A regional training authority buys robot arms by open tender for the welding workshops of its technical colleges. Students teach the arm to follow curved seams and to load small parts. It must therefore bring a tool to any point in its reach in any attitude, which calls for a floor-mounted six-axis arm.

It works one shift a day among spatter, grinding dust and splashes, at 5 to 40 °C. College technicians change its wear parts and grease with hand tools while it stays anchored. They often unplug it from its cabinet, and it must not lose its position then. It must hold still when the power fails. The cabinet, with six 220 V servo drives, is supplied separately.

The maker builds machine tools. It can spend €80,000 on tooling for this arm, and its largest machining centre travels 850 mm.

| Need | Target or limit |
|---|---|
| Yearly volume | 300 |
| Payload | 6 kg, centred 100 mm ahead of the tool face and 50 mm off its axis |
| Reach, first axis to wrist centre | 1.4 m |
| Swing about the stand | at least ±150° |
| Speed | main axes 150°/s, wrist axes 300°/s |
| Repeatability | ±0.1 mm |
| Mass with footing (workshop hoist) | at most 200 kg |
| Height folded, with footing (transport cage) | at most 1.05 m |
| Existing stand | four M20 threads on a 360 mm square; top 450 mm square |
| Tool face | ISO 9409-1-31.5-4-M5 |
| Safety | ISO 10218-1; positive stops on the three main axes |
| Electrical connections at the foot | IP54 |
| Price without cabinet | at most €9,000 |

---

**What 6 kg asks at full stretch**

I put the tool face 100 mm ahead of the wrist centre. The load's centre is then 200 mm ahead and 50 mm aside, or 206 mm away. It puts 6 × 9.81 × 0.206 = 12 N m on axes 4 and 5, and 6 × 9.81 × 0.05 = 3 N m on axis 6.

For the larger axes I estimate 24 kg for the lower arm, 13 kg for the elbow and 7 kg for the forearm and wrist. At full stretch the shoulder holds 9.81 × (24 × 0.3 + 13 × 0.7 + 7 × 1.1 + 6 × 1.45) = 321 N m. The elbow holds 9.81 × (13 × 0.1 + 7 × 0.51 + 6 × 0.86) = 98 N m.

**Dividing the reach, and folding it**

The shoulder stands 165 mm ahead of axis 1. The lower arm is 590 mm long. The forearm runs 640 mm ahead of axis 3 and 140 mm above it. The reach is 165 + 590 + √(640² + 140²) = 1,410 mm.

With the lower arm upright and the forearm level, the arm would stand 1,265 mm high, too much for the cage. Leaning the lower arm back 66.5° brings this to 911 mm, so axis 2 gets a range of 85° backward.

A parallel linkage could move the elbow's motor and reducer down to the shoulder. They weigh 7.6 kg, so that saves 7.6 × 9.81 × 0.59 = 44 N m. The shoulder reducer doesn't need the saving, and the linkage adds a rod and bearings. A balancing spring loses for the same reason.

The lower arm lies on one side only. The reducers' own main bearings carry it, so no second cheek or outer bearing is needed.

**Reducers that hold, motors that keep up**

Axes 1 and 2 use the same 1.5 kW motor and the same 121:1 cycloidal reducer rated at 412 N m, which keeps down the price and the spares. The elbow's size, 167 N m, would be too small for the shoulder's 321. Axis 3 takes that size at 149:1 with a 750 W motor.

The wrist has strain wave units, which are short and low in backlash. They are rated at 25 N m on axis 4 and 7 N m on axis 6. On axis 5 the motor sets the limit at 17.5 N m.

Axis 1 carries no weight torque, but it must start 24 × 0.47² + 13 × 0.86² + 7 × 1.27² + 6 × 1.62² = 42 kg m² at full stretch, besides the turret. Its peak gives 1,029 / 42 = 24 rad/s², before the inertia of turret and rotor.

At full speed motor 1 turns at 30 × 121 = 3,630 rpm. Motor 3 turns at 4,967 rpm of its 5,000, so axis 3 has no speed left. At 300°/s the 100 W motor of axis 5 can give 100 × 0.7 / 5.24 = 13.4 N m continuously. The load and the tilting body take about 13, too close on estimated masses: the working cycle's mean torque must be worked out.

**Iron up to the elbow, aluminium beyond**

Base, turret and lower arm are iron; elbow housing, forearm and wrist are aluminium. An aluminium lower arm of the same section would bend about 2.4 times as far and let the tool swing more after each stop, which works against ±0.1 mm. An iron elbow housing would add about 8 kg and 55 N m at the shoulder, using up most of its margin. The mass limit allows this split.

**A wrist with its motors inside**

Motors 5 and 6 lie across the fork, 165 and 114 mm behind the wrist centre, and drive by belts. Motors behind the elbow would need concentric shafts through the forearm. That would relieve axis 3 of only 1.2 × 9.81 × 0.5 = 6 N m.

Axis 6 is driven through a shaft on axis 5 and a pair of mitre gears, so the tilting body stays small. The controller must allow for the coupling of the two axes.

**Cables through a turning shoulder**

A hollow first reducer would pass the cables up the middle, but it costs more. Instead, two sheathed bundles roll round the pedestal at a radius of 124 mm. They bend at about 66 mm, five diameters of the 13 mm trunk cable. This gives ±169°.

One 42.5 mm corrugated conduit runs outside past the shoulder and along the arm to the elbow. Fine-stranded leads pass through the hollow axis 4 and twist inside the forearm tube.

Two lithium cells at the foot keep the encoders' count of turns. Their leads bypass the cabinet's connectors, so the cabinet can be unplugged. Every motor has a spring-applied brake.

**Joints that grip and stops that yield**

At each main joint a pilot centres the link, one diamond dowel clocks it, and friction carries the torque. Six M14 screws at the shoulder hold 6 × 60 kN × 0.15 × 48 mm = 2,590 N m against a peak of 1,029.

Axes 2 and 3 meet polyurethane buffers 1° past their ranges. Whether these absorb the arm's energy is still to be worked out. Axis 1 meets a 24 mm pin of soft S355 steel in a polyurethane sleeve. Peak torque puts 1,029 / 0.182 = 5.7 kN on it, about 40 mm above its seat. That gives 226 N m / 1,357 mm³ = 167 MPa, well under the pin's 345 MPa yield; an 18 mm pin would see 395 MPa and give. A crash bends the pin, and it is changed with a hex key.

The pin must also stop the arm while the motor keeps pushing. To the stretched arm's 42 kg m², the turret with its drives adds about 2 and the rotor ½ × 1.48 × 0.0275² × 121² = 8. At 180°/s they bring ½ × 52 × 3.14² = 256 J. Yielded right through, the pin resists with 345 × 24³ / 6 = 795 N m, and the push takes 226 of it. The other 569 N m absorb the energy over 0.45 rad: the pin bends 26°, and its tip still stands 18 mm above the lug's lower edge. An 18 mm pin would have only 109 N m left, need 2.3 rad, and could fold flat and let the arm past.

As the pin leans away, the lug bears on it ever lower, at last with its lower edge, 30 mm above the seat. Boss and lug then take 795 / 0.03 = 26.5 kN, or 35.3 kN if the pin's steel is a third stronger than its minimum. The base's boss therefore hangs down into the duct and grips the pin over 56 mm. The pin presses on the upper part of its hole with about 74 kN, half of which pulls on a 9 mm wall: 37,000 / (9 × 32.5) = 126 MPa. A 30 mm grip would make that about 327. The lug's web, 26 mm wide and 42 high, is twisted by 35.3 × 47 = 1,660 N m. Yielded right through, it resists this with 147 MPa of shear, before the cheek's floor takes its share. Ductile iron, some 400 MPa strong, stands both, though the web may stay a little twisted; in ordinary cast iron the boss could crack.

The stop is to be tested with the loaded arm at full speed. It brakes the load at up to 35,300 × 0.182 / 52 × 1.62 = 200 m/s², over twenty times gravity. That can put 6 × 200 × 0.2 = 240 N m on axis 5, whose peak is 37, so the stop must be made softer before release. The test must also show that the wrist holds it and that the lug stays sound.

**Shapes for 300 a year**

Dies for castings this large would take the tooling budget, and milling them from solid would waste most of the metal. Base, turret, lower arm, elbow housing, fork and wrist covers are therefore sand cast, with draft and 3 mm of stock on most machined faces. Walls are about 10 mm in the base's drum and the turret, and 7 in the arm and elbow.

The lower arm is 730 mm long, so the 850 mm machine can cut both its pilots in one set-up. Flat covers are laser-cut, and the connector box, tray lid and hood are also folded. The collar, forearm tube, trunnion and shafts are turned. Motors, reducers, belts, bearings, seals and connectors are bought.

**Building and looking after it**

Reducer 1 is screwed to the turret, the cable loops are tied to turret and base, and the turret is set on the base and screwed from below. The base then goes over two pins on its footing plate and is bolted down. Motors, the rest of the harness and the lower arm follow. The elbow and forearm are built on the bench and hung on the arm, and the wrist is then built on to them. The conduit's clamps and the elbow's rear cover come last. Belts are tensioned by sliding the motor plates.

A hose leads the grease of axis 1 to a plug in the base's side, so it is drained with the arm anchored. The cells come out on a hatch with four screws.

**Check against the brief**

- Payload: met on holding torque with the estimated masses: 321 of 412, 98 of 167, about 13 of 25, about 13 of 17.5 and 3 of 7 N m. The whole load path is to be tested.
- Reach: met, 1,410 mm. Swing: met, ±169°. Any attitude: not met at full stretch, where axis 5's ±135° keeps the tool from pointing straight back, so the seams' poses must be checked.
- Speed: met, but open on axis 5 under full load; 180, 180 and 200°/s, then 400, 356 and 600°/s. Axis 5 can't carry the full offset load continuously at its top speed.
- Repeatability: to be tested.
- Mass: met by estimate, 179 kg. Folded height: met, 911 mm.
- Stand: met; 22 mm holes on a 360 mm square in a 400 mm plate. The connector box overhangs it at the rear.
- Tool face: met; four M5 threads on a 31.5 mm circle round a 20 mm recess.
- Position kept when unplugged: met. Holding still when the power fails: every motor has a brake, but the brakes' grip is to be tested.
- Service while anchored: met for the grease of axes 1 to 3, stop pin and cells; to be tested for the belts, the conduit and the cable loops in the foot. The turret's screws lie underneath, so a way to draw the loops out must be found.
- ISO 10218-1, stops in a crash, IP54 and 5 to 40 °C: to be tested. By the sums above, the 24 mm pin of axis 1 stops the arm but overloads the wrist.
- Volume: sand casting, laser cutting and turning suit 300 a year.
- Price and tooling: not costed; quotes are needed first. The identical drives of axes 1 and 2, a first reducer without a cable way, sand castings and the missing balancer serve them.

The main weak spot is the conduit. It bends at an estimated 60 mm radius by the elbow, tight for its 42.5 mm, so I treat it as a wear part. That radius is also under the 65 mm, five diameters, that the trunk cable needs, so the conduit's bow must be widened. The many kinds of screw also slow assembly.

design.py (build123d, millimetres) builds the pieces and their assembly, and ends with product, the parts list, where each made piece names the folder of its shop programs. Its other words: bodies: what moves as one, the first standing still; joins: how the copies of a body hold; joints: a tree, each at 0 in the pose drawn; stops: copies that meet at the end of a range; couples: gears, screws, belts and cables; cables: drawn only; order: each copy with the way it comes from, and how far; show: about six seconds of the product at work; stands: false if it is held, hung or bolted down; mounted: what a wall, door or bench holds; carries: the load of its use; yearly: how many are made in a year; spec: the ratings, loads, sizes and flows of such a product; drives: what moves each axis; tools: tool points with their payload. Part 1 of 5:

FILE: design.py
"""Six-axis welding and handling arm, 6 kg at 1.4 m, folded for transport."""

import math
from functools import cache
from typing import NamedTuple

from build123d import *


# ---------------------------------------------------------------- Axes
SHOULDER_OFFSET, SHOULDER_HEIGHT = 165, 445  # axis 2 from axis 1 and from the foot
ARM_LENGTH, ARM_LEAN = 590, 66.5  # axis 2 to axis 3; degrees back from upright
ELBOW_OFFSET, FOREARM_LENGTH, FLANGE_REACH = 140, 640, 100  # axis 3 to axis 4; on to the wrist centre; on to the tool face
ARM_FACE = -92  # y of the two faces that the lower arm is screwed on
CARRIER_1_Z = 120  # output face of reducer 1
AXIS_2_RANGE, AXIS_3_RANGE = (-85, 120), (-150, 83)  # degrees forward of upright; down from square to the lower arm
OVERRUN = 1  # degrees past its range at which axis 2 or 3 meets its buffer

# ---------------------------------------------------------------- Shop standards
DRAFT, STOCK = 1.5, 3  # degrees on sand faces; machining stock on castings
LEAD = 0.5  # lead-in chamfer of seats and spigots
PLAY = 0.04  # a spigot is this much under its H7 bore
JOURNAL_GRIP, SHAFT_GRIP = 0.01, 0.004  # a k5 journal is this much over its inner ring: large, and small; outer rings slide in H7 seats
DOWEL_GRIP = 0.02  # a dowel is this much over the hole that keeps it
PITCH = {3: 0.5, 4: 0.7, 5: 0.8, 6: 1, 8: 1.25, 10: 1.5, 14: 2, 16: 2}
CLEAR = {3: 3.4, 4: 4.5, 5: 5.5, 6: 6.6, 8: 9, 10: 11, 14: 15.5, 16: 18}
CAP_HEAD = {3: (5.5, 2.5), 4: (7, 3), 5: (8.5, 4), 6: (10, 5), 8: (13, 6), 10: (16, 8), 14: (21, 12), 16: (24, 14)}  # ISO 4762: head, key
BUTTON_HEAD = {4: (7.6, 2.2, 2.5), 5: (9.5, 2.75, 3)}  # ISO 7380: head, height, key
DRILL_POINT = 140
CORD, GROOVE_WIDTH, GROOVE_DEPTH = 2, 2.5, 1.6  # O-rings and their grooves
NOTCH, NOTCH_BITE, DEEP_BITE = 4, 3, 7  # zero notches, width and depths: with the arm folded as drawn, a gauge blade drops into the two notches of each joint
SHEET, BEND_RADIUS = 2, 2  # steel covers
COVER = 3  # flat aluminium covers
UP, DOWN = (Align.CENTER, Align.CENTER, Align.MIN), (Align.CENTER, Align.CENTER, Align.MAX)


def at(x, y, z, way="+Z"):
    """A place whose z axis points the given way."""
    z_dir = [(way[0] == "+") * 2 - 1 if way[1] == axis else 0 for axis in "XYZ"]
    return Plane((x, y, z), (0, z_dir[0], 0) if way[1] == "X" else (1, 0, 0), z_dir).location


def lift(z):
    return Pos(0, 0, z)


def flip(z=0):
    """A face at height z that looks down."""
    return at(0, 0, z, "-Z")


def polar(radius, angle):
    return radius * math.cos(math.radians(angle)), radius * math.sin(math.radians(angle))


def ring(pcd, count, start=0):
    return tuple(polar(pcd / 2, start + 360 * k / count) for k in range(count))


def corners(x, y):
    return (x, y), (-x, y), (-x, -y), (x, -y)


def from_below(points):
    """The same points in a face that looks down."""
    return tuple((x, -y) for x, y in points)


class Holes(NamedTuple):
    """A pattern of holes in a face. kind: drill, flat, tap, ream, bore or groove. A tapped hole's depth is that of its thread."""
    face: Location
    points: tuple
    d: float
    depth: float
    kind: str = "drill"
    through: bool = False
    fine: float = 0  # pitch of a fine thread

    @property
    def pitch(self):
        return self.fine or PITCH[self.d]

    @property
    def core(self):
        """The drill that makes the hole."""
        return round(self.d - self.pitch + 0.01, 1) if self.kind == "tap" else self.d

    @property
    def drilled(self):
        return self.depth + 3 * self.pitch if self.kind == "tap" and not self.through else self.depth

    def places(self, above=0):
        return [self.face * Pos(x, y, above) for x, y in self.points]


CENTRE = ((0, 0),)


def clearance(face, points, screw, depth):
    return Holes(face, points, CLEAR[screw], depth, through=True)


def tapped(face, points, screw, depth, through=False, fine=0):
    return Holes(face, points, screw, depth, "tap", through, fine)


def reamed(face, points, d, depth, through=False):
    """Holes for dowels, H7."""
    return Holes(face, points, d, depth, "ream", through)


def dowel_seats(face, points, dowel, through=0):
    """Holes that keep their dowels: reamed under size; blind, or through so much metal."""
    return reamed(face, points, dowel[0] - DOWEL_GRIP, through or dowel[1] / 2 + 1, bool(through))


def seal_seat(face, bore):
    """The groove of an O-ring in a face."""
    return Holes(face, CENTRE, bore + CORD, GROOVE_DEPTH, "groove")


def bored(face, d, depth, through=False):
    """A seat, H7, with its lead-in."""
    return Holes(face, CENTRE, d, depth, "bore", through)


def spot(face, points, d, depth):
    """A flat floor at the face, cut from `depth` above it."""
    return Holes(face * lift(depth), points, d, depth, "flat")


class Facing(NamedTuple):
    """A milled plane, x0 to x1 by y0 to y1 in the face."""
    face: Location
    x0: float
    x1: float
    y0: float
    y1: float
    stock: float = STOCK


def facing(face, size, stock=STOCK):
    return Facing(face, -size / 2, size / 2, -size / 2, size / 2, stock)


class Notch(NamedTuple):
    """A zero notch: a slot in a face, from its round end along x."""
    face: Location
    length: float
    depth: float


def rim_notch(face, radius, bearing, depth, bite=NOTCH_BITE):
    return Notch(face * Rot(0, 0, bearing) * Pos(radius - bite + NOTCH / 2, 0, 0), bite + 1, depth)


# ---------------------------------------------------------------- Bought drives
class Motor(NamedTuple):
    """AC servo motor with brake and encoder. Its flange face is z = 0 and its shaft points to -z."""
    name: str
    square: float
    flange: float
    spigot: float
    spigot_height: float
    pcd: float
    screw: int
    shaft: float
    shaft_length: float
    stator_end: float
    brake_end: float
    length: float
    grams: int

    @property
    def holes(self):
        return ring(self.pcd, 4, 45)


MOTOR_110 = Motor("AC servo motor 110, 1.5 kW 220 V 6 A, 4.8 N m, to 5000 rpm, 24 V brake, absolute encoder, thermal protector, shaft seal", 110, 10, 95, 5, 130, 8, 19, 40, 145, 187, 235, 7800)
MOTOR_80 = Motor("AC servo motor 80, 750 W 220 V 4.4 A, 2.4 N m, to 5000 rpm, 24 V brake, absolute encoder, thermal protector, shaft seal", 80, 8, 70, 3, 90, 6, 19, 40, 85, 120, 150, 3100)
MOTOR_150W = Motor("AC servo motor 40, 150 W 220 V 1.6 A, 0.48 N m, to 6000 rpm, 24 V brake, absolute encoder, thermal protector, keyed shaft, leads with plugs", 40, 4, 30, 2.5, 46, 3, 8, 20, 66, 90, 110, 720)
MOTOR_100W = Motor("AC servo motor 40, 100 W 220 V 1.1 A, 0.32 N m, to 6000 rpm, 24 V brake, absolute encoder, thermal protector, keyed shaft, leads with plugs", 40, 4, 30, 2.5, 46, 3, 8, 20, 51, 75, 95, 600)


class Cycloid(NamedTuple):
    """Two-stage cycloidal reducer. Its output face is z = 0 and its motor lies toward +z."""
    carrier: float
    flange: float
    flange_from: float
    seat: float
    pilot: float
    case_end: float
    gears_end: float
    motor_face: float
    case_pcd: float
    case_screw: int
    out_pcd: float
    out_spread: float
    out_screw: int

    @property
    def case_holes(self):
        return ring(self.case_pcd, 16, 11.25)

    @property
    def out_holes(self):
        return tuple(polar(self.out_pcd / 2, side + k * self.out_spread) for side in (0, 180) for k in (-1, 0, 1))

    @property
    def dowel(self):
        return (polar(self.out_pcd / 2 + 8, self.out_spread / 2),)


RV40 = Cycloid(140, 190, 10, 34, 160, 64, 76, 118, 175, 8, 96, 40, 14)
RV20 = Cycloid(105, 145, 9, 24, 122, 54, 65, 109, 133, 6, 72, 37, 10)
CARRIER_SEAL = 40  # bore of the O-ring between a carrier's grease way and its screws
CARRIER_PILOT = 3  # depth of the recess that centres a carrier
CARRIER_DOWEL, TUBE_DOWEL, TILT_DOWEL = (8, 20), (4, 12), (3, 8)  # diameter, length; half of each stands in either piece
DOWEL_HEAD = {3: (0.8, 1.2), 4: (1, 1.5), 8: (1.2, 3)}  # a pilot centres each link and one diamond dowel clocks it: width of its head's lands, length of its 15 degree lead
FOOT_PIN, PIN_SHANK, PIN_HEAD, PIN_LEAD, PIN_LAND, PIN_PLAY = 8, 16, 12, 4, 2.5, 0.02  # a round and a diamond pin locate the foot: m6 shanks, f7 heads with a 15 degree lead
MOTOR_KEY, KEY_AT = (6, 25), 23  # DIN 6885 key of the 19 mm motor shafts: width and length; its middle from the flange
HUB_KEY, MITRE_KEY, SHAFT_KEYWAY, HUB_KEYWAY = (2, 10), (2, 8), 1.2, 1  # DIN 6885 keys of the 8 mm shafts; depths of their keyways
HUB_KEY_AT, MITRE_KEY_AT = 7, 5  # a key's middle from the back of its hub; it lies opposite the set screw, which only holds the hub along the shaft
GEAR_SLEEVE, GEAR_TIP, GEAR_FROM = 32, 16, 6  # input gear: diameters, and its start from the motor face

# Hollow strain wave unit, size 20, of axis 4, whose crossed roller bearing alone carries the forearm: its flange seat is z = 0, the output looks up
W4_FLANGE, W4_FLANGE_T, W4_PCD, W4_BODY, W4_DEPTH, W4_OUT_Z = 95, 8, 84, 74, 25.5, 19
W4_OUTPUT, W4_OUT_PCD, W4_SHAFT, W4_BORE, W4_INPUT, W4_IN_PCD, W4_IN_Z, W4_PROUD = 62, 46, 26, 21, 34, 27.5, -31.5, 4
# Flat strain wave unit, size 17, of axis 5: its output face is z = 0, the input looks up
W5_CASE, W5_OUTPUT, W5_SPIGOT, W5_LENGTH, W5_PCD, W5_OUT_PCD, W5_WAVE = 62, 44, 44, 24, 56, 30, 38
# Strain wave unit, size 14, of axis 6: its flange seat is z = 0, the output looks up
W6_FLANGE, W6_FLANGE_T, W6_PCD, W6_BODY, W6_BODY_END, W6_SPIGOT = 73, 7, 65, 50, 36, 48
W6_OUTPUT, W6_OUT_Z, W6_PILOT, W6_WAVE = 38, 37.5, 6, 32
W6_INNER_PCD, W6_OUTER_PCD, W6_DOWEL_BEARING = 12, 30, 160  # its output has four M4 on the inner circle, and two M4 and the dowel on the outer
WAVE_LENGTH, WAVE_SCREW_AT = 16, 7  # wave generators: length, set screw from the hub's end

# HTD 3M belts and pulleys, mitre gears and small bearings
BELT_PITCH, BELT_WIDTH, BELT_LAND, TOOTH_DEPTH = 3, 9, 0.38, 1.3
PULLEY_TEETH, HOLLOW_TEETH = 24, 40
BELT_4_TEETH, BELT_5_TEETH, BELT_6_TEETH = 60, 134, 100
PULLEY_BOSS, PULLEY_BODY, PULLEY_FLANGE = 1, 12.7, 26  # only the motor's pulley has flanges: the belt slides on to the driven one
BELT_AT = PULLEY_BOSS + PULLEY_BODY / 2  # the belt's middle from the pulley's boss
PULLEY_FROM = 5.5  # a pulley's boss from its motor's face
MITRE_TEETH, MITRE_MODULE, MITRE_BACK, MITRE_SCREW_AT, MITRE_SEAT = 20, 1, 17, 2.5, 11
MITRE_PHASE = 90 + 180 / MITRE_TEETH  # a tooth of one gear stands in a gap of the other
SHAFT, SHAFT_COLLAR, SHAFT_FLAT, FLAT_LENGTH = 8, 10, 0.5, 4
SMALL_BEARING, TIP_BEARING, SMALL_SEAL = (8, 22, 7), (6, 15, 5), (10, 26, 7)  # 608 and 696, both sealed; lip seal
SMALL_LAND, SPACER, OUTER_SPACER = 19, (8.1, 12, 9), (19, 21.9, 9)  # bore of the shoulder that stops a 608; the sleeves between the rings of a pair
PAIR = 2 * SMALL_BEARING[2] + SPACER[2]  # over two 608 and their sleeves
TILT_BEARING, FRONT_SEAL = (35, 55, 10, 1.2), (75, 90, 8)  # 6907, with the depth of its raceways; lip seal


def pitch_radius(teeth):
    return teeth * BELT_PITCH / (2 * math.pi)


def belt_centres(belt, first, second):
    """Distance between two pulleys that a belt of so many teeth runs round."""
    r1, r2 = pitch_radius(first), pitch_radius(second)
    free = belt * BELT_PITCH - math.pi * (r1 + r2)
    return (free + math.sqrt(free ** 2 - 8 * (r2 - r1) ** 2)) / 4


CENTRES_4 = belt_centres(BELT_4_TEETH, PULLEY_TEETH, HOLLOW_TEETH)
CENTRES_5 = belt_centres(BELT_5_TEETH, PULLEY_TEETH, PULLEY_TEETH)
CENTRES_6 = belt_centres(BELT_6_TEETH, PULLEY_TEETH, PULLEY_TEETH)
CONDUIT, GLAND_THREAD, GLAND_BODY, GLAND_HEIGHT = 42.5, 40, 52, 26  # corrugated conduit and its M40 x 1.5 fittings
HARNESS = (12, 6, 12, 6, 13, 10)  # power and encoder cable of motor 1, of motor 2, and of the rest
ELBOW_LEADS, WRIST_LEADS = (7.5, 5), (6.5, 4.5)  # power and encoder lead of motor 3, and of each of motors 4 to 6
TRUNK_LANES = {4: 6, 5: -8}  # the last two lie so far off the conduit's middle
SHEATHS = (30, 20)  # in the base, the power cables lie in one spring-wire sheath and the encoder cables in another
LOOP_RADIUS, LOOP_TIES = 124, (134, 146)  # the sheaths' circle round axis 1; bearings at which each end is tied down
SADDLE, SADDLE_FLOOR, SADDLE_TIE = (22, 14, 8), 4, 10  # tie saddle: size, metal under its screw, the tie from the screw
GROMMET_T, GROMMET_SLIT = 8, 0.6  # a slit lets each cable in and out with its plug on

# ---------------------------------------------------------------- Frames of the links
def arm_frame(angle, shoulder=(SHOULDER_OFFSET, 0, SHOULDER_HEIGHT)):
    """The lower arm, so many degrees forward of upright: x toward the elbow, z along axis 2."""
    x, z = polar(1, 90 - angle)
    return Plane(shoulder, (x, 0, z), (0, 1, 0)).location


def arm_under_elbow(angle):
    """The lower arm as the elbow housing sees it, with the forearm so many degrees down from square."""
    return Rot(0, -angle, 0) * arm_frame(0, (0, 0, -ARM_LENGTH))


ARM_FRAME = arm_frame(-ARM_LEAN)
ELBOW_X, _, ELBOW_Z = (ARM_FRAME * Pos(ARM_LENGTH, 0, 0)).position
ELBOW_FRAME = Pos(ELBOW_X, 0, ELBOW_Z)
WRIST_FRAME = ELBOW_FRAME * Pos(FOREARM_LENGTH, 0, ELBOW_OFFSET)


# ---------------------------------------------------------------- End stops of axes 2 and 3
class Stop(NamedTuple):
    """Two buffers and a lug on the lower arm's inner face, in the arm's frame."""
    x: float
    z: float
    sides: tuple  # y of the lug's two faces
    d: float
    height: float
    screw: int
    stud: float

    def on_lug(self, k, out=0):
        """A face of the lug, or a place so far out from it."""
        return at(self.x, self.sides[k], self.z, "-+"[k] + "Y") * lift(out)

    def opposite(self, k):
        """The face that is a buffer's height away, and looks at the lug."""
        return self.on_lug(k, self.height) * flip()


STOP_2 = Stop(100, -77, (-48, 48), 25, 20, 8, 12)  # the buffers stand on the turret
STOP_3 = Stop(ARM_LENGTH - 88, -83, (-10, 31), 20, 12, 6, 10)  # the buffers stand on the lug
STOP_STOCK = 2
STOP_2_SEATS = tuple(arm_frame(end + side * OVERRUN) * STOP_2.opposite(k) for k, (end, side) in enumerate(zip(AXIS_2_RANGE, (-1, 1))))
STOP_3_FACES = tuple(arm_under_elbow(end + side * OVERRUN) * STOP_3.opposite(k) for k, (end, side) in enumerate(zip(AXIS_3_RANGE, (-1, 1))))


# ---------------------------------------------------------------- Base and connector box
SOLE, SOLE_T, SOLE_CORNER, SOLE_ANCHORS, SOLE_ANCHOR = 400, 25, 20, 360, 22  # steel plate under the foot; its anchors are M20 socket head screws
SOLE_WINDOW = 140  # reaches the screws of reducer 1
FOOT, FOOT_HEIGHT, FOOT_CORNER, FOOT_PAD, FOOT_RELIEF, BASE_PARTING = 350, 28, 25, 74, 4, 12
FOOT_BOLTS, FOOT_SEAT, FOOT_DOWELS = 300, 26, ((-113, -155), (113, -155))  # M16 on a square; their seats; 8 H7 dowel holes
DRUM, DRUM_HEIGHT, DRUM_WALL, BASE_FLOOR = 322, 190, 12, 22
PEDESTAL, PEDESTAL_WALL, PEDESTAL_TOP = 156, 10, 20
PEDESTAL_FOOT, PEDESTAL_KNEE = 206, 72  # below this height it spreads in a cone, so that little floor is left to bend
DUCT_END, DUCT_WIDTH, DUCT_TOP, DUCT_WALL = -203, 240, 122, 12
DUCT_MOUTH = (190, 26, 108)  # width, from and to height
STOP_X, STOP_SEAT, STOP_ROOT, STOP_BOSS = -182, 140, 82, (48, 56)  # stop of axis 1: a mild steel pin in a polyurethane sleeve, which bends in a crash and is then changed; its boss hangs down into the duct as far as the root
STOP_PIN, STOP_HEAD, STOP_SLEEVE, STOP_GRIP, STOP_SCREW = 24, (28, 4), (36, 50), 56, 12
DRAIN_DROP, DRAIN_BEARING, DRAIN_HOSE, DRAIN_X = 15, 160, 8, -160  # a hose leads the grease of axis 1 to a plug in the duct's far side
ZERO_FLAT, ZERO_FROM, ZERO_NOTCH_FROM = 157, 148, 161  # the flat for the zero notch: from axis 1, and its lower edge; the notch's round end
BOX_WIDTH, BOX_HEIGHT, BOX_Z, BOX_PLATE, BOX_STANDOFF = 290, 150, 89, 8, 75
BOX_BACK = DUCT_END - BOX_PLATE - BOX_STANDOFF - SHEET
BOX_SCREWS = corners(127, 57)
BOX_INSIDE, BOX_LIP = (BOX_WIDTH - 2 * SHEET, BOX_HEIGHT - 2 * SHEET), 10  # a frame of this width is welded into the box
BOX_GASKET, HATCH_GASKET = (3, 2), (1, 0.8)  # foam between that frame and the plate, rubber under the hatch: free and squeezed
BOX_MOUNT = tuple((y, z - BOX_Z) for y in (-108, 108) for z in (36, 98))
BOX_WINDOW = (170, 40, -43)  # cable way in the plate: width, height, middle
DUCT_LANES, DUCT_CABLE_Z = (11, -28, 28, -44, 45, -11), BOX_Z + BOX_WINDOW[2]  # y and z of the cables in its grommet
BOX_TOP_HOLES = tuple((y, back) for y in (-113, 27) for back in (13, 43))  # for a rating plate; a blind nut shuts each from inside
SOCKETS, SOCKET_CUTOUT, SOCKET_SCREWS = ((62, 29), (-62, 29)), (82, 35), corners(51.5, 16)  # size 16B bulkhead housings
EARTH_AT = (112, -20)
BASE_EARTH_AT = (108, -22)  # the base's own earth screw
BOARD, BOARD_T, BOARD_AT, BOARD_SCREWS, BOARD_STANDOFF = (124, 48), 1.6, (0, -34), corners(57, 19), 8
HATCH, HATCH_WINDOW, HATCH_SCREWS = (160, 66), (128, 52), corners(72, 22)  # the battery hatch carries the board
CLINCH_NUT, CLINCH_STANDOFF = (5.4, 0.9, 7.9, 2), 4.2  # M4: shank, its length, body, its height; shank of the M3 standoffs
BLIND_NUT, BLIND_THREAD = (4.2, 1.4, 6.4, 1.5, 8.5), 5.3  # M3 clinch nut with a closed end: shank, its length, head, its height, height over all
BOARD_PLUGS = ((48, 12), (48, 0), (48, -12))  # one for each encoder cable
CELL_X, CELL_Y, CELL_PEGS = 6, 10.5, ((-2.75, -6), (-49.23, 6))  # plus pins and peg holes of the AA holders

REDUCER_1 = at(0, 0, CARRIER_1_Z)
BOX_FRAME = at(DUCT_END, 0, BOX_Z, "-X")  # z points backward from the duct's face
BOX_DEPTH = DUCT_END - BOX_BACK
SOCKET_HOLES = tuple((x + u, y + v) for x, y in SOCKETS for u, v in SOCKET_SCREWS)
HATCH_HOLES = tuple((BOARD_AT[0] + u, BOARD_AT[1] + v) for u, v in HATCH_SCREWS)
STOP_FRAME = Pos(STOP_X, 0, STOP_SEAT)
DRAIN_Z = CARRIER_1_Z - PEDESTAL_TOP - DRAIN_DROP
DRAIN_FRAME = at(DRAIN_X, DUCT_WIDTH / 2 - 1, DRAIN_Z, "+Y")
ZERO_FRAME = at(0, -ZERO_FLAT, 0, "-Y")
SADDLE_POINTS = tuple(polar(LOOP_RADIUS, side * bearing) for side in (1, -1) for bearing in LOOP_TIES)

BASE_SOLE = facing(flip(), FOOT + 2)
BASE_RIM = facing(lift(DRUM_HEIGHT), DRUM + 2)
BASE_MOUTH = Facing(BOX_FRAME, -DUCT_WIDTH / 2 - 3, DUCT_WIDTH / 2 + 3, -BOX_Z, DUCT_TOP - BOX_Z + 8, STOCK + 1)
BASE_STOP_SEAT = spot(STOP_FRAME, CENTRE, STOP_SLEEVE[0] + 6, STOCK)
BASE_PEDESTAL_RIM = spot(REDUCER_1 * lift(CARRIER_PILOT), CENTRE, PEDESTAL + 4, STOCK)
BASE_PILOT = bored(REDUCER_1 * lift(CARRIER_PILOT), RV40.carrier, CARRIER_PILOT)
BASE_CARRIER_HOLES = clearance(REDUCER_1 * flip(-PEDESTAL_TOP), RV40.out_holes, RV40.out_screw, PEDESTAL_TOP)
BASE_CARRIER_SEATS = spot(BASE_CARRIER_HOLES.face, RV40.out_holes, 26, 2)
BASE_DRAIN = tapped(BASE_CARRIER_HOLES.face, CENTRE, 10, PEDESTAL_TOP, True, 1)
BASE_DRAIN_SEAT = spot(BASE_DRAIN.face, CENTRE, 26, 2)
BASE_HOSE_HOLE = Holes(Rot(0, 0, DRAIN_BEARING) * at(PEDESTAL / 2, 0, DRAIN_Z, "+X"), CENTRE, DRAIN_HOSE + 2, PEDESTAL_WALL, through=True)
BASE_UNION_SEAT = spot(DRAIN_FRAME, CENTRE, 26, STOCK)
BASE_UNION_HOLE = tapped(DRAIN_FRAME, CENTRE, 16, DUCT_WALL - 1, True, 1.5)
BASE_CARRIER_DOWEL = dowel_seats(REDUCER_1, RV40.dowel, CARRIER_DOWEL)
BASE_BOLT_HOLES = clearance(lift(FOOT_SEAT), corners(FOOT_BOLTS / 2, FOOT_BOLTS / 2), 16, FOOT_SEAT)
BASE_BOLT_SEATS = spot(BASE_BOLT_HOLES.face, BASE_BOLT_HOLES.points, 34, FOOT_HEIGHT - FOOT_SEAT)
BASE_DOWEL_HOLES = Holes(flip(), from_below(FOOT_DOWELS), FOOT_PIN, FOOT_HEIGHT, "bore", True)
BASE_STOP_HOLE = reamed(STOP_FRAME, CENTRE, STOP_PIN, STOP_SEAT - STOP_ROOT, True)
BASE_STOP_SCREW = tapped(at(STOP_X, STOP_BOSS[1] / 2, STOP_SEAT - 8, "+Y"), CENTRE, 6, (STOP_BOSS[1] - STOP_PIN) / 2, True)
BASE_SADDLE_HOLES = tapped(flip(FOOT_RELIEF), SADDLE_POINTS, 5, BASE_FLOOR - FOOT_RELIEF, True)
BASE_ZERO_FLAT = Facing(ZERO_FRAME, -28, 28, ZERO_FROM, DRUM_HEIGHT + 2, 2)
BASE_ZERO = Notch(ZERO_FRAME * Pos(0, ZERO_NOTCH_FROM) * Rot(0, 0, 90), DRUM_HEIGHT - ZERO_NOTCH_FROM + 1, 2)
BASE_BOX_HOLES = tapped(BOX_FRAME, (*BOX_MOUNT, BASE_EARTH_AT), 6, 11)
BASE_WEEP_HOLES = Holes(flip(FOOT_RELIEF), tuple(polar(LOOP_RADIUS, a) for a in (40, 100, 160, -160, -100, -40)), 9, BASE_FLOOR - FOOT_RELIEF, through=True)  # drain the cable room
SOLE_THREADS = tapped(lift(SOLE_T), BASE_BOLT_HOLES.points, 16, SOLE_T, True)
SOLE_HOLES = Holes(lift(SOLE_T), corners(SOLE_ANCHORS / 2, SOLE_ANCHORS / 2), SOLE_ANCHOR, SOLE_T, through=True)
SOLE_DOWEL_HOLES = reamed(lift(SOLE_T), FOOT_DOWELS, FOOT_PIN - DOWEL_GRIP, SOLE_T, True)
PLATE_MOUNT_HOLES = clearance(lift(BOX_PLATE), BASE_BOX_HOLES.points, 6, BOX_PLATE)
PLATE_STANDOFF_HOLES = tapped(lift(BOX_PLATE), BOX_SCREWS, 5, BOX_PLATE, True)
BOX_NUT_HOLES = Holes(at(0, BOX_HEIGHT / 2, 0, "+Y"), tuple((-y, back - BOX_DEPTH) for y, back in BOX_TOP_HOLES), BLIND_NUT[0], SHEET, through=True)

# ---------------------------------------------------------------- Turret
BAND, BAND_BOTTOM, TURRET_WALL = 318, 193, 10
TRAY_RADIUS, TRAY_BOTTOM, TRAY_FLOOR, TRAY_TOP, TRAY_END = 212, 228, 8, 266, 95  # its far end lies at y = TRAY_END
SKIRT_BOTTOM, SKIRT_END = 208, -120
HUB, WELL, GREASE_ROOM, ROOF = 196, 172, 152, 24  # round the reducers and motor 1
LID_END, LID_HOLE, LID_TAB, TAB_SCREW = 13, 164, 26, (-154, 13)
LUG_REACH, LUG_WIDTH, LUG_BOTTOM = 222, 29, 170  # meets the stop's sleeve just past 170 degrees
CHEEK_NEAR, CHEEK_FAR, CHEEK_SLOPE = -88, 70, 30
CHEEK_REAR, CHEEK_RISE = 14, 122  # the rear face starts at this x on the tray, and is so long
CHEEK_FRONT = ((233, 362), (217, 293), (186, TRAY_BOTTOM))
CHEEK_WINDOW = (160, 290, 70, 56)  # core window in the far side: x, z, width, height
BARREL, FLANGE_RELIEF, MOTOR_PAD = 200, 196, 156
EYE = ((72, 490), (70, 557), (90, 577), (185, 537), (165, 490))  # lifting eye: with axis 2 at 25 degrees forward of upright and the rest folded, the robot hangs level and the rope is clear
EYE_T, EYE_HOLE = 18, (105, 546, 44, 24, -20)
HORN, HORN_T = ((47, 388), (47, 360), (60, 336), (86, 356), (86, 388)), 26  # bracket of the rear buffer
FILLER_2, BARREL_PAD = (-22, BARREL / 2 + 2), (BARREL / 2 + 3, 12, 18)  # on the barrel: y and radius of the grease plug; radius, width and length of the pad in front
ZERO_REACH, ZERO_ASIDE, ZERO_PAD, ZERO_DEPTH = 114, 30, (16, 18), 10  # the notches of axis 2 lie face to face behind the folded arm: along and across it; width and length of the turret's pad
SPOUT_SIDE, SPOUT_HEIGHT, SPOUT_SLOPE, SPOUT_FRONT = -206, 22, 17, (97, 182)  # under the hood
HOOD_FROM, HOOD_SHORT, HOOD_LONG, HOOD_SKIRT, HOOD_FLANGE = 4, 85, 158, 5, 78
HOOD_GLAND = (62, -141)
FLOOR_WAY = (126, 42, 23)  # cable way in the floor: radius, width, degrees to each side
ENTRY_X, ENTRY_WIDTH, ENTRY_DEPTH = -155, 54, 22  # notch for the leads of motors 1 and 2
ENTRY_HOLES, ENTRY_SQUEEZE = (2, -20.5, 17.5, -11), 3  # along the notch; the lid squeezes the grommet by this much
LID_SCREWS = (*(polar(TRAY_RADIUS - 7, a) for a in (157, 194, 231, 268)), *(polar(WELL / 2 + 6, a) for a in (190, 262)), polar(BAND / 2 - 8, 125), polar(BAND / 2 - 8, 92))

REDUCER_2 = at(SHOULDER_OFFSET, ARM_FACE, SHOULDER_HEIGHT, "+Y")
MOTOR_1 = REDUCER_1 * lift(RV40.motor_face)
MOTOR_2 = REDUCER_2 * lift(RV40.motor_face) * Rot(0, 0, -90)
ZERO_2_FRAME = ARM_FRAME * Pos(0, ZERO_ASIDE) * flip(ARM_FACE + RV40.seat + 1)
HOOD_FRAME = Pos(CHEEK_REAR, 0, TRAY_TOP) * Rot(0, CHEEK_SLOPE, 0)  # x down the tray's slanted end, z up the cheek's rear face
SPOUT_TOP = Pos(0, SPOUT_SIDE, SPOUT_HEIGHT) * Rot(SPOUT_SLOPE, 0, 0)  # in the hood's frame
HOOD_GLAND_AT = SPOUT_TOP * Pos(HOOD_GLAND[0], (HOOD_GLAND[1] - SPOUT_SIDE) / math.cos(math.radians(SPOUT_SLOPE)), SHEET)
HOOD_LOW_HOLES = clearance(at(0, SPOUT_SIDE - SHEET, 0, "-Y"), tuple((u, 12) for u in (13, 37, 53, 77)), 4, SHEET)
HOOD_HIGH_HOLES = clearance(at(0, CHEEK_NEAR - SHEET, 0, "-Y"), tuple((u, HOOD_FLANGE - 7) for u in (16, 82, 148)), 4, SHEET)
LID_HOLES = clearance(lift(SHEET), LID_SCREWS, 4, SHEET)
TAB_HOLE = clearance(at(-SHEET, *TAB_SCREW, "-X"), CENTRE, 4, SHEET)  # in the hood's frame
PLUGS_1, PLUGS_2 = ((-66, 0),), ((-63, 32),)  # grease plugs: filler of axis 1, drain of axis 2
FILLER_FRAME = Pos(SHOULDER_OFFSET, FILLER_2[0], SHOULDER_HEIGHT + FILLER_2[1])


def drive_seats(place, unit, motor, case_thread, motor_thread):
    """What a casting has for a cycloidal reducer and its motor: pilot, case screws, motor spigot, O-ring groove, motor screws."""
    seat, pad = place * flip(unit.seat), place * lift(unit.motor_face)
    return (bored(seat, unit.pilot, unit.case_end - unit.seat + 2), tapped(seat, unit.case_holes, unit.case_screw, case_thread),
            bored(pad, motor.spigot, ROOF + 2, True), seal_seat(pad, motor.spigot + 5), tapped(pad, motor.holes, motor.screw, motor_thread))


TURRET_SEATS_1 = drive_seats(REDUCER_1, RV40, MOTOR_110, 19, 13)
TURRET_SEATS_2 = drive_seats(REDUCER_2, RV40, MOTOR_110, 19, 13)
TURRET_HUB_FACE = facing(REDUCER_1 * flip(RV40.seat), HUB + 4)
TURRET_RIM = Facing(lift(TRAY_TOP), -TRAY_RADIUS - 2, LID_END, -TRAY_RADIUS - 2, BAND / 2 + 2)
TURRET_PAD_1 = spot(MOTOR_1, CENTRE, WELL - 6, STOCK)
TURRET_CASE_FACE = spot(REDUCER_2 * flip(RV40.seat), CENTRE, FLANGE_RELIEF - 2, STOCK)
TURRET_PAD_2 = spot(MOTOR_2, CENTRE, MOTOR_PAD + 4, STOCK)
TURRET_PLUGS = (tapped(MOTOR_1, PLUGS_1, 10, ROOF, True, 1), tapped(FILLER_FRAME, CENTRE, 10, FILLER_2[1] - GREASE_ROOM / 2, True, 1), tapped(MOTOR_2, PLUGS_2, 10, ROOF, True, 1))
TURRET_FILLER_SEAT = spot(FILLER_FRAME, CENTRE, 24, STOCK)
TURRET_SADDLE_HOLES = tapped(flip(BAND_BOTTOM), SADDLE_POINTS, 5, TURRET_WALL, True)
TURRET_TAB_HOLE = tapped(HOOD_FRAME * TAB_HOLE.face * lift(-SHEET), CENTRE, 4, TURRET_WALL, True)
TURRET_BUFFER_SEATS = tuple(Facing(seat, -30, 24, -15, 15, STOP_STOCK + 1) for seat in STOP_2_SEATS)
TURRET_BUFFER_HOLES = tuple(tapped(seat, CENTRE, STOP_2.screw, STOP_2.stud + 2) for seat in STOP_2_SEATS)
TURRET_ZEROS = (rim_notch(flip(BAND_BOTTOM), BAND / 2 - 1, 90, 12), rim_notch(ZERO_2_FRAME, ZERO_REACH, 0, ZERO_DEPTH, DEEP_BITE))
TURRET_LID_HOLES = tapped(lift(TRAY_TOP), LID_SCREWS, 4, 8)
TURRET_HOOD_HOLES = tuple(tapped(HOOD_FRAME * h.face * lift(-SHEET), h.points, 4, TURRET_WALL, True) for h in (HOOD_LOW_HOLES, HOOD_HIGH_HOLES))
ENTRY_FRAME = at(ENTRY_X, TRAY_END, TRAY_TOP - ENTRY_DEPTH / 2, "+Y")

# ---------------------------------------------------------------- Lower arm: x from the shoulder, z across
BEAM_INNER, BEAM_PARTING, BEAM_OUTER, BEAM_WALL = -96, -102, -150, 7
BEAM_START, BEAM_ROOT, BEAM_TIP, BEAM_NOSE = 12, 138, 94, 42  # where it starts; depth at shoulder and elbow; its nose
BEAM_FALL, BEAM_LOW = 450, -136  # from here the outer face falls to this height
SHOULDER_DISC, ELBOW_DISC, DISC_OUTER, DISC_RIM, DISC_DISH = 158, 121, -116, 7, 4
SHOULDER_GRIP, ELBOW_GRIP = 19, 16  # metal under the screw heads
BEAM_ROOM = (82, 528)  # hollow from, to
ARM_WINDOW = (316, 96, 42)  # middle, length, width
ARM_BACK_WINDOWS = ((178, 100, 70), (425, 90, 56))
ARM_BOSSES, ARM_BOSS = ((230, 34), (418, 32)), 22
SMALL_BOSSES, SMALL_BOSS = ((207, 12), (436, 16)), 12  # beside the clamps
RIB_RADIUS, RIB_END, RIB_TOP, ELBOW_LUG = 99, ZERO_REACH, -62, 20  # lugs of the stops: that of axis 2 clears its reducer's flange; length of that of axis 3
ZERO_3_REACH, ZERO_3_BEARING, ZERO_RIB = 99, 174, 16  # the notches of axis 3 lie face to face in that lug and in a rib of the elbow housing; the rib's width
ARM_STOP_PAD = (378, 440, 64)
CLAMPS = ((175, -4, -13), (458, -7, 13))  # conduit clamps: x, y, turn
CLAMP_LENGTH, CLAMP_WIDTH, CLAMP_HALF, CLAMP_SCREWS, CLAMP_SEAT = 68, 20, 26, 55, -153
CLAMP_BORE = CONDUIT - 0.8  # the closed halves squeeze the conduit
CLAMP_SINK = 5  # the screws' heads lie flush

CLAMP_FRAMES = tuple(Pos(x, y, 0) * Rot(0, 0, turn) * flip(CLAMP_SEAT) for x, y, turn in CLAMPS)
CLAMP_POINTS = ((0, CLAMP_SCREWS / 2), (0, -CLAMP_SCREWS / 2))
ARM_ENDS = ((0, RV40, SHOULDER_GRIP, SHOULDER_DISC), (ARM_LENGTH, RV20, ELBOW_GRIP, ELBOW_DISC))
ARM_RIMS = tuple(facing(at(x, 0, ARM_FACE + CARRIER_PILOT), disc + 4) for x, _, _, disc in ARM_ENDS)
ARM_PILOTS = tuple(bored(at(x, 0, ARM_FACE + CARRIER_PILOT), unit.carrier, CARRIER_PILOT) for x, unit, _, _ in ARM_ENDS)
ARM_SCREW_HOLES = tuple(clearance(at(x, 0, ARM_FACE - grip, "-Z"), unit.out_holes, unit.out_screw, grip) for x, unit, grip, _ in ARM_ENDS)
ARM_SCREW_SEATS = tuple(spot(h.face, h.points, d, 6) for h, d in zip(ARM_SCREW_HOLES, (24, 18)))
ARM_DOWEL_HOLES = tuple(dowel_seats(at(x, 0, ARM_FACE), unit.dowel, CARRIER_DOWEL) for x, unit, _, _ in ARM_ENDS)
ARM_ZEROS = (rim_notch(Pos(0, ZERO_ASIDE, RIB_TOP), ZERO_REACH, 0, ZERO_DEPTH, DEEP_BITE),
             rim_notch(Pos(ARM_LENGTH, 0, STOP_3.z + STOP_3.d / 2), ZERO_3_REACH, ZERO_3_BEARING, ZERO_DEPTH, DEEP_BITE))
ARM_BUFFER_SEATS = tuple(Facing(STOP_3.on_lug(k), -16, 16, -11, 11, STOP_STOCK + 3) for k in (0, 1))
ARM_BUFFER_HOLES = tuple(tapped(seat.face, CENTRE, STOP_3.screw, STOP_3.stud + 2) for seat in ARM_BUFFER_SEATS)
ARM_CLAMP_PADS = tuple(Facing(f, -CLAMP_WIDTH, CLAMP_WIDTH, -CLAMP_LENGTH / 2 - 4, CLAMP_LENGTH / 2 + 4) for f in CLAMP_FRAMES)
ARM_CLAMP_HOLES = tuple(tapped(f, CLAMP_POINTS, 5, BEAM_OUTER - CLAMP_SEAT + BEAM_WALL + 1, True) for f in CLAMP_FRAMES)
ARM_BOSS_HOLES = tapped(flip(BEAM_OUTER - 6), from_below(ARM_BOSSES), 6, 6 + BEAM_WALL, True)
ARM_SMALL_BOSS_HOLES = tapped(flip(BEAM_OUTER - 3), from_below(SMALL_BOSSES), 4, 3 + BEAM_WALL, True)
ARM_VENT_HOLES = Holes(lift(BEAM_INNER), tuple((ARM_WINDOW[0] + k * 34, 15) for k in (-1, 0, 1)), 7, BEAM_WALL, through=True)
ARM_PAD_HOLES = Holes(lift(BEAM_OUTER + BEAM_WALL), tuple(c[:2] for c in CLAMPS), 7, BEAM_OUTER + BEAM_WALL - CLAMP_SEAT, through=True)  # under the clamps
CLAMP_HOLES = clearance(flip(CLAMP_SINK), CLAMP_POINTS, 5, CLAMP_HALF - CLAMP_SINK)
CLAMP_SEATS = spot(CLAMP_HOLES.face, CLAMP_POINTS, 9, CLAMP_SINK)

# ---------------------------------------------------------------- Elbow housing: from axis 3
HOUSING_WIDTH, HOUSING_WALL, HOUSING_REAR, HOUSING_FRONT, HOUSING_TOP = 134, 7, -53, 112, 200
ELBOW_BARREL, ELBOW_GREASE_ROOM, ELBOW_PAD = 148, 112, 116
CHIN_FRONT, CHIN_BOTTOM, CHIN_TOP = 120, 17, 66  # the step that carries the tool plug
NOSE, NOSE_FROM, NOSE_END, NOSE_ROOM = 131, 102, 278, 115
KEEL_WIDTH, KEEL_FACE, KEEL_FROM, KEEL_TO = 72, 73, 146, 271
KEEL_WINDOW = (194, 72, 46)  # middle, length, width
HOUSING_CROWN = 59  # radius of its back, which runs on into the nose
REAR_WINDOW, REAR_COVER, REAR_Z = (86, 86, 38, 16), (112, 112, 50, 10), 132  # width, height, upper and lower corners
REAR_SCREWS = tuple((side * x, y) for x, y in ((48, -48), (49.5, 4), (24, 46)) for side in (1, -1))
PLUG_COVER, PLUG_WINDOW, PLUG_SCREWS = (100, 42), (60, 24), corners(42, 14)
KEEL_COVER = (KEEL_TO - KEEL_FROM - 6, KEEL_WIDTH - 4)
KEEL_SCREWS = tuple((x, y) for x in (-54, 0, 54) for y in (-28.5, 28.5))
MOTOR_3_RELIEF, MOTOR_3_CORNER = (70, 62), 40  # the far side is cut back to this x and z, with an even wall round the corner
HOUSING_GLAND, HOUSING_BOSSES = (14, 131), ((60, 159), (89, 159))
PAD_RADIUS, PAD_WIDTH, PAD_FROM, PAD_TO, PAD_T = 95, 14, 27, 55, 3  # the curved pad on the near side
STOP_LUGS, STOP_LUG_HEIGHT = ((90, 20, 73, 115), (PAD_RADIUS, PAD_WIDTH + 12, 10, PAD_TO + 3.5)), 23  # the buffers meet their ends: radius, width, from, to; the second carries the pad
REAR_PAD, NOSE_HOLE = ((-46, 86), (-37, 79)), (270, 22)  # spare M4 holes: on a pad; on the nose, x and degrees from the top
REAR_PAD_WIDTH, REAR_PAD_BACK = 11, 2  # the pad stands so far inside the wall too, which keeps its holes blind
NUT_FLATS, NUT_POCKET = 46, 5  # a cast hexagon holds the nut of the conduit's fitting
REDUCER_4_X, LUG_FACE, LUG_GAP = 255, 208, 49
JUNCTION, JUNCTION_AT, JUNCTION_SCREWS = (56, 30, 32), (14, 124), ((-20, 0), (20, 0))  # harness plug block
LEAD_GLANDS = ((0, 85), (28, 85))  # leads of motor 3
CLIP, CLIP_WIDTH, CLIP_T, CLIP_SCREW, CLIP_END = 13, 12, 1.4, 14.5, 20.5  # P-clip round the wrist's four leads: bore, band, and its screw and end from the bore
CLIP_AT, CLIP_POST = (58, 131), 16  # x and z of its bore; its standoff on the far wall
COLLAR, COLLAR_LENGTH, COLLAR_SPIGOT, COLLAR_PCD, COLLAR_LIP = 116, 29, 95.5, 104, 3  # it carries only the lip seal
TUBE_ROOT, TUBE_TIP, TUBE_BORE, TUBE_FLOOR, TUBE_PCD, TUBE_PILOT = 80, 76, 56, 7, 66, 3  # a recess centres it on the output of reducer 4
LINER, LINER_BORE, LINER_LENGTH, LINER_NOSE = 19, 16, 69, 9  # lines the hollow shaft, behind and before the tube's rear face
LINER_RIM, LINER_RIM_T, LINER_PLAY = 34, 3, 0.2  # its rim lies shut in between the tube and reducer 4, with play across and along, so that the screws clamp metal on metal
LINER_FLARE = (0.7, 2.5, 12)  # both mouths are bells: wider on a side, length, radius
HOLLOW_FACE, HOLLOW_GRIP, HOLLOW_FLANGE, HOLLOW_LENGTH = 9, 11, 42, 13  # pulley of axis 4
PLATE_T, PLATE_EAR, PLATE_EAR_X, PLATE_EAR_Y, PLATE_SLIDE = 4, 18, 12, 29, 3  # slotted motor plates

REDUCER_3 = at(0, ARM_FACE, 0, "+Y")
MOTOR_3 = REDUCER_3 * lift(RV20.motor_face)
REDUCER_4 = at(REDUCER_4_X, 0, ELBOW_OFFSET, "+X")
MOTOR_4 = at(LUG_FACE - PLATE_T, 0, ELBOW_OFFSET - CENTRES_4, "-X") * Rot(0, 0, 90)
COLLAR_FRAME = at(NOSE_END, 0, ELBOW_OFFSET, "+X")
TUBE_FRAME = REDUCER_4 * lift(W4_OUT_Z)
REAR_FRAME = at(HOUSING_REAR, 0, REAR_Z, "-X")
PLUG_FRAME = at(CHIN_FRONT, 0, (CHIN_BOTTOM + CHIN_TOP) / 2, "+X")
KEEL_FRAME = at((KEEL_FROM + KEEL_TO) / 2, 0, KEEL_FACE, "-Z")
NEAR_SIDE, FAR_SIDE = at(0, -HOUSING_WIDTH / 2, 0, "-Y"), at(0, HOUSING_WIDTH / 2, 0, "+Y")
GLAND_2_FRAME = NEAR_SIDE * Pos(*HOUSING_GLAND, 1)
JUNCTION_FRAME = at(JUNCTION_AT[0], HOUSING_WIDTH / 2 - HOUSING_WALL, JUNCTION_AT[1], "-Y")
POST_FRAME = at(CLIP_AT[0], HOUSING_WIDTH / 2 - HOUSING_WALL, CLIP_AT[1] - CLIP_SCREW, "-Y")
CLIP_FRAME = POST_FRAME * Pos(0, CLIP_SCREW, CLIP_POST) * Rot(0, 0, -90)
PLATE_POINTS = ((PLATE_EAR_X, PLATE_EAR_Y), (PLATE_EAR_X, -PLATE_EAR_Y))
ZERO_3_FRAME = arm_under_elbow(ARM_LEAN) * Pos(ARM_LENGTH, 0, 0) * Rot(0, 0, ZERO_3_BEARING) * flip()

HOUSING_SEATS_3 = drive_seats(REDUCER_3, RV20, MOTOR_80, 17, 14)

HOUSING_CASE_FACE = spot(REDUCER_3 * flip(RV20.seat), CENTRE, ELBOW_BARREL + 4, STOCK)
HOUSING_MOTOR_PAD = spot(MOTOR_3, CENTRE, ELBOW_PAD + 4, STOCK)
HOUSING_PLUG = tapped(MOTOR_3, ring(98, 2), 10, ROOF, True, 1)  # grease filler and drain
HOUSING_NOSE_FACE = facing(COLLAR_FRAME, NOSE + 6)
HOUSING_NOSE_BORE = bored(COLLAR_FRAME, COLLAR_SPIGOT, NOSE_END - REDUCER_4_X)
HOUSING_REDUCER_BORE = bored(REDUCER_4, W4_BODY, 22, True)
HOUSING_COLLAR_HOLES = tapped(COLLAR_FRAME, ring(COLLAR_PCD, 12, 15), 4, 13)
HOUSING_REDUCER_HOLES = tapped(REDUCER_4, ring(W4_PCD, 12), 3, 10)
HOUSING_REAR_FACE = Facing(REAR_FRAME, -REAR_COVER[0] / 2 - 2, REAR_COVER[0] / 2 + 2, -REAR_COVER[1] / 2 - 1, REAR_COVER[1] / 2 + 12)
HOUSING_REAR_HOLES = tapped(REAR_FRAME, REAR_SCREWS, 4, 9)
HOUSING_LUG_SEAT = spot(MOTOR_4 * lift(-PLATE_T), PLATE_POINTS, 24, 2)
HOUSING_LUG_HOLES = tapped(HOUSING_LUG_SEAT.face * lift(-2), PLATE_POINTS, 4, 12, True)
HOUSING_CHIN_FACE = Facing(PLUG_FRAME * Rot(0, 0, 90), -PLUG_COVER[1] / 2 - 8, PLUG_COVER[1] / 2 + 1, -HOUSING_WIDTH / 2, HOUSING_WIDTH / 2)
HOUSING_CHIN_HOLES = tapped(PLUG_FRAME, PLUG_SCREWS, 4, 9)
HOUSING_KEEL_FACE = Facing(KEEL_FRAME, (KEEL_FROM - KEEL_TO) / 2, (KEEL_TO - KEEL_FROM) / 2 + 2, -KEEL_WIDTH / 2 - 1, KEEL_WIDTH / 2 + 1)
HOUSING_KEEL_HOLES = tapped(KEEL_FRAME, KEEL_SCREWS, 4, 8)
HOUSING_GLAND_SEAT = spot(GLAND_2_FRAME, CENTRE, GLAND_BODY + 10, STOCK)
HOUSING_GLAND_HOLE = Holes(GLAND_2_FRAME, CENTRE, GLAND_THREAD + 0.5, HOUSING_WALL + 1, "flat", True)
HOUSING_BOSS_HOLES = tapped(NEAR_SIDE * lift(7), HOUSING_BOSSES, 6, 9)
HOUSING_JUNCTION_HOLES = clearance(FAR_SIDE * Pos(JUNCTION_AT[0], -JUNCTION_AT[1]), JUNCTION_SCREWS, 4, HOUSING_WALL)
HOUSING_POST_HOLE = clearance(POST_FRAME * flip(-HOUSING_WALL), CENTRE, 5, HOUSING_WALL)
HOUSING_LEAD_HOLES = tapped(FAR_SIDE, tuple((x, -z) for x, z in LEAD_GLANDS), 16, HOUSING_WALL, True, 1.5)
HOUSING_STOP_FACES = tuple(Facing(face, -22, 22, -13, 13, STOP_STOCK + 1) for face in STOP_3_FACES)
HOUSING_PAD_HOLES = tapped(NEAR_SIDE * lift(2), REAR_PAD, 4, 6)
HOUSING_NOSE_HOLE = tapped(Pos(NOSE_HOLE[0], 0, ELBOW_OFFSET) * Rot(NOSE_HOLE[1], 0, 0) * lift(NOSE / 2), CENTRE, 4, 4)
HOUSING_ZERO = rim_notch(ZERO_3_FRAME * lift(HOUSING_WIDTH / 2), ZERO_3_REACH, 0, ZERO_DEPTH, DEEP_BITE)
COLLAR_ZERO = Notch(Pos(0, FRONT_SEAL[1] / 2 + 1, COLLAR_LENGTH) * Rot(0, 0, -90), 2 * NOTCH, 1.5)
COLLAR_HOLES = clearance(lift(COLLAR_LENGTH), HOUSING_COLLAR_HOLES.points, 4, COLLAR_LENGTH)
HOLLOW_HOLES = clearance(lift(HOLLOW_GRIP), ring(W4_IN_PCD, 6), 3, HOLLOW_GRIP)
PLATE_MOTOR_HOLES = tapped(lift(0), MOTOR_100W.holes, 3, PLATE_T, True)

# ---------------------------------------------------------------- Wrist: from the wrist centre
FORK_REAR, FORK_BOX, FORK_WAIST, FORK_HEIGHT, FORK_TIP = -204, -196, -85, 91, 76
FORK_WIDTH, FORK_GAP, FORK_WALL, THROAT, THROAT_WALL = 106, 86, 7, -84, 7
THROAT_WINDOW, THROAT_COVER, THROAT_SCREWS = (78, 70, 22), (86, 84), corners(37, 36)
NECK_WALL, NECK_BORE, NECK_SPIGOT, NECK_PLAY = 9, 50, 4, 0.15
NECK_SQUEEZE, NECK_CIRCLE, NECK_WAYS = 1, 35, (90, 60, 250, 280)  # the neck's grommet is this much over its bore, and so shuts on the four leads; their circle and bearings
WRIST_COVER, WRIST_COVER_WALL, WRIST_COVER_GRIP = 28, 4, 22
WRIST_SCREWS = tuple((x, side * z) for x, z in ((-188, 38), (-87.5, 38), (12.5, 30)) for side in (1, -1))
MOTOR_WINDOW, MOTOR_NOTCH, WINDOW_CORNER = (46, 42), (-16, 6, 38), 4  # milled: length, height; the notch for the motor's own leads: from, to, reach
ENCODER_RECESS = (38, 2.5)  # in the cheek opposite each motor
WRIST_BLOCK, WRIST_BLOCK_AT, WRIST_BLOCK_SCREWS = (34, 18, 17), ((43, 28), (-47, 28)), ((-12, 0), (12, 0))  # plug blocks under the covers, from motors 5 and 6
BLOCK_WAY = 15  # the harness reaches each block from below, through the cheek
TILT_BARREL, TILT_NEAR, TILT_FAR, TILT_FACE, TILT_FLANGE_T = 64, -30, 21, -49, 11
BEVEL_ROOM, TILT_WALL, TILT_BEARINGS = 38, 6, -21
TRUNNION_FLANGE, TRUNNION_T, TRUNNION_PCD, TRUNNION_PILOT, TRUNNION_SHOULDER, TRUNNION_LENGTH, TRUNNION_BEARINGS = 54, 6, 46, 8, 39, 28, 1
CAP, CAP_FLATS, CAP_T, CAP_PCD, CAP_PILOT, CAP_REACH = 57, 46, 3, 50, 6, 14.5  # input cap of axis 5
CAP_BOSS, CAP_BEARING, CAP_LIP, CAP_NOSE = 30, -3, 1.5, W5_WAVE + 2  # its nose enters the reducer's case
CAP_RING, TRUNNION_RING = (37, -11.25), (35, -4)  # O-rings round the nose and the trunnion's pilot: bore, place
OUTPUT_5_RING, CASE_6_RING = 37, 52  # O-rings in the faces of the tilting body
CLIP_35, CLIP_22 = (33, 1.6), (23, 1.1)  # DIN 471 and 472: groove and its width
TOOL_FLANGE, TOOL_PCD, TOOL_RECESS, TOOL_RECESS_DEPTH, TOOL_GRIP = 40, 31.5, 20, 6, 3.5  # ISO 9409-1-31.5-4-M5

TUBE_LENGTH = FOREARM_LENGTH + FORK_REAR - REDUCER_4_X - W4_OUT_Z
TUBE_STEP = NOSE_END + COLLAR_LENGTH - 2 - REDUCER_4_X - W4_OUT_Z  # the seal's land ends inside the collar
TUBE_REAR_HOLES = clearance(lift(TUBE_FLOOR), ring(W4_OUT_PCD, 8), 4, TUBE_FLOOR)
TUBE_FRONT_HOLES = tapped(lift(TUBE_LENGTH), ring(TUBE_PCD, 6), 5, 13)
TUBE_REAR_DOWEL = dowel_seats(flip(), from_below([polar(W4_OUT_PCD / 2, 67.5)]), TUBE_DOWEL, TUBE_FLOOR)
TUBE_FRONT_DOWEL = dowel_seats(lift(TUBE_LENGTH), ((0, TUBE_PCD / 2),), TUBE_DOWEL)
TUBE_ZERO = Notch(at(0, TUBE_ROOT / 2, TUBE_STEP + 6, "+Y") * Rot(0, 0, -90), 2 * NOTCH, 1.5)
FORK_SIDES = (at(0, FORK_WIDTH / 2, 0, "+Y"), at(0, -FORK_WIDTH / 2, 0, "-Y"))
NECK_FRAME, THROAT_FRAME = at(FORK_REAR, 0, 0, "-X"), at(THROAT, 0, 0, "+X")
REDUCER_5 = at(0, FORK_GAP / 2 - W5_LENGTH, 0, "+Y")
REDUCER_6 = flip(TILT_FACE)
TRUNNION_FRAME = at(0, TILT_NEAR, 0, "-Y")
MOTOR_5, MOTOR_6 = (side * Pos(-centres, 0, 0) * flip() for side, centres in zip(FORK_SIDES, (CENTRES_5, CENTRES_6)))
TOOL_FRAME = REDUCER_6 * lift(W6_OUT_Z)
TOOL_T = FLANGE_REACH + TILT_FACE - W6_OUT_Z
CHEEK_T = (FORK_WIDTH - FORK_GAP) / 2

FORK_FACES = tuple(Facing(side, FORK_BOX - 12, FORK_TIP / 2 + 2, -FORK_HEIGHT / 2 - 2, FORK_HEIGHT / 2 + 2) for side in FORK_SIDES)
FORK_BORES = (bored(FORK_SIDES[0], W5_SPIGOT, CHEEK_T, True), bored(FORK_SIDES[1], TILT_BEARING[1], CHEEK_T, True))  # reducer 5 locates the axis, the ball bearing floats
FORK_COVER_HOLES = tuple(tapped(side, WRIST_SCREWS, 4, CHEEK_T) for side in FORK_SIDES)
FORK_PLATE_HOLES = tuple(tapped(motor * flip(), PLATE_POINTS, 4, CHEEK_T, True) for motor in (MOTOR_5, MOTOR_6))
FORK_CASE_HOLES = clearance(FORK_SIDES[0] * lift(-4), ring(W5_PCD, 8), 3, CHEEK_T - 4)
FORK_CASE_SEATS = spot(FORK_CASE_HOLES.face, FORK_CASE_HOLES.points, 6, 4)
FORK_CAP_HOLES = tapped(FORK_SIDES[0], corners(*polar(CAP_PCD / 2, 22.5)), 3, CHEEK_T, True)
FORK_NECK_HOLES = clearance(NECK_FRAME * flip(-NECK_WALL), TUBE_FRONT_HOLES.points, 5, NECK_WALL)
FORK_NECK_SEATS = spot(FORK_NECK_HOLES.face, FORK_NECK_HOLES.points, 10, 2)
FORK_THROAT_HOLES = tapped(THROAT_FRAME, THROAT_SCREWS, 4, THROAT_WALL, True)
WRIST_BLOCK_FRAMES = tuple(motor * Pos(*p) * flip() for motor, p in zip((MOTOR_5, MOTOR_6), WRIST_BLOCK_AT))
FORK_BLOCK_HOLES = tuple(tapped(block, WRIST_BLOCK_SCREWS, 3, CHEEK_T, True) for block in WRIST_BLOCK_FRAMES)
FORK_BLOCK_WAYS = tuple(Holes(block, CENTRE, BLOCK_WAY, CHEEK_T, through=True) for block in WRIST_BLOCK_FRAMES)
FORK_NECK_BORE = bored(NECK_FRAME * lift(NECK_SPIGOT), NECK_BORE, NECK_SPIGOT + NECK_WALL + 2, True)
FORK_DOWEL_HOLE = reamed(NECK_FRAME, TUBE_FRONT_DOWEL.points, TUBE_DOWEL[0], NECK_WALL + 2, True)
FORK_ZERO = rim_notch(FORK_SIDES[1], FORK_TIP / 2 + 1, 90, CHEEK_T + 0.5)
COVER_HOLES = clearance(lift(WRIST_COVER_GRIP), WRIST_SCREWS, 4, WRIST_COVER_GRIP)
COVER_NOTCH = 8  # each screw's head lies in a notch that runs out to the edge
COVER_NOTCHES = tuple(COVER_HOLES.face * Pos(x, y, 0) * Rot(0, 0, math.degrees(math.atan2(y, max(x, 0)))) for x, y in WRIST_SCREWS)
COVER_RIM = Facing(flip(), FORK_BOX - 2, FORK_TIP / 2 + 2, -FORK_HEIGHT / 2 - 2, FORK_HEIGHT / 2 + 2, 2)
OUTPUT_5_Y = FORK_GAP / 2 - W5_LENGTH
TILT_ROOM = bored(TRUNNION_FRAME, BEVEL_ROOM, OUTPUT_5_Y - TILT_WALL - TILT_NEAR)
TILT_TRUNNION_HOLES = tapped(TRUNNION_FRAME, ring(TRUNNION_PCD, 6), 3, 8)
TILT_PILOT_5 = bored(at(0, TILT_FAR, 0, "+Y"), W5_OUTPUT, TILT_FAR - OUTPUT_5_Y)
TILT_OUTPUT_HOLES = clearance(REDUCER_5 * flip(-TILT_WALL), ring(W5_OUT_PCD, 6), 3, TILT_WALL)
TILT_PILOT_6 = bored(REDUCER_6, W6_SPIGOT, 2.5)
TILT_BEARING_SEAT = bored(REDUCER_6 * lift(-2.5), SMALL_BEARING[1], TILT_BEARINGS - TILT_FACE - 2.5)
TILT_SHAFT_WAY = Holes(REDUCER_6, CENTRE, SMALL_LAND, -TILT_FACE - BEVEL_ROOM / 2 + 3, "flat")
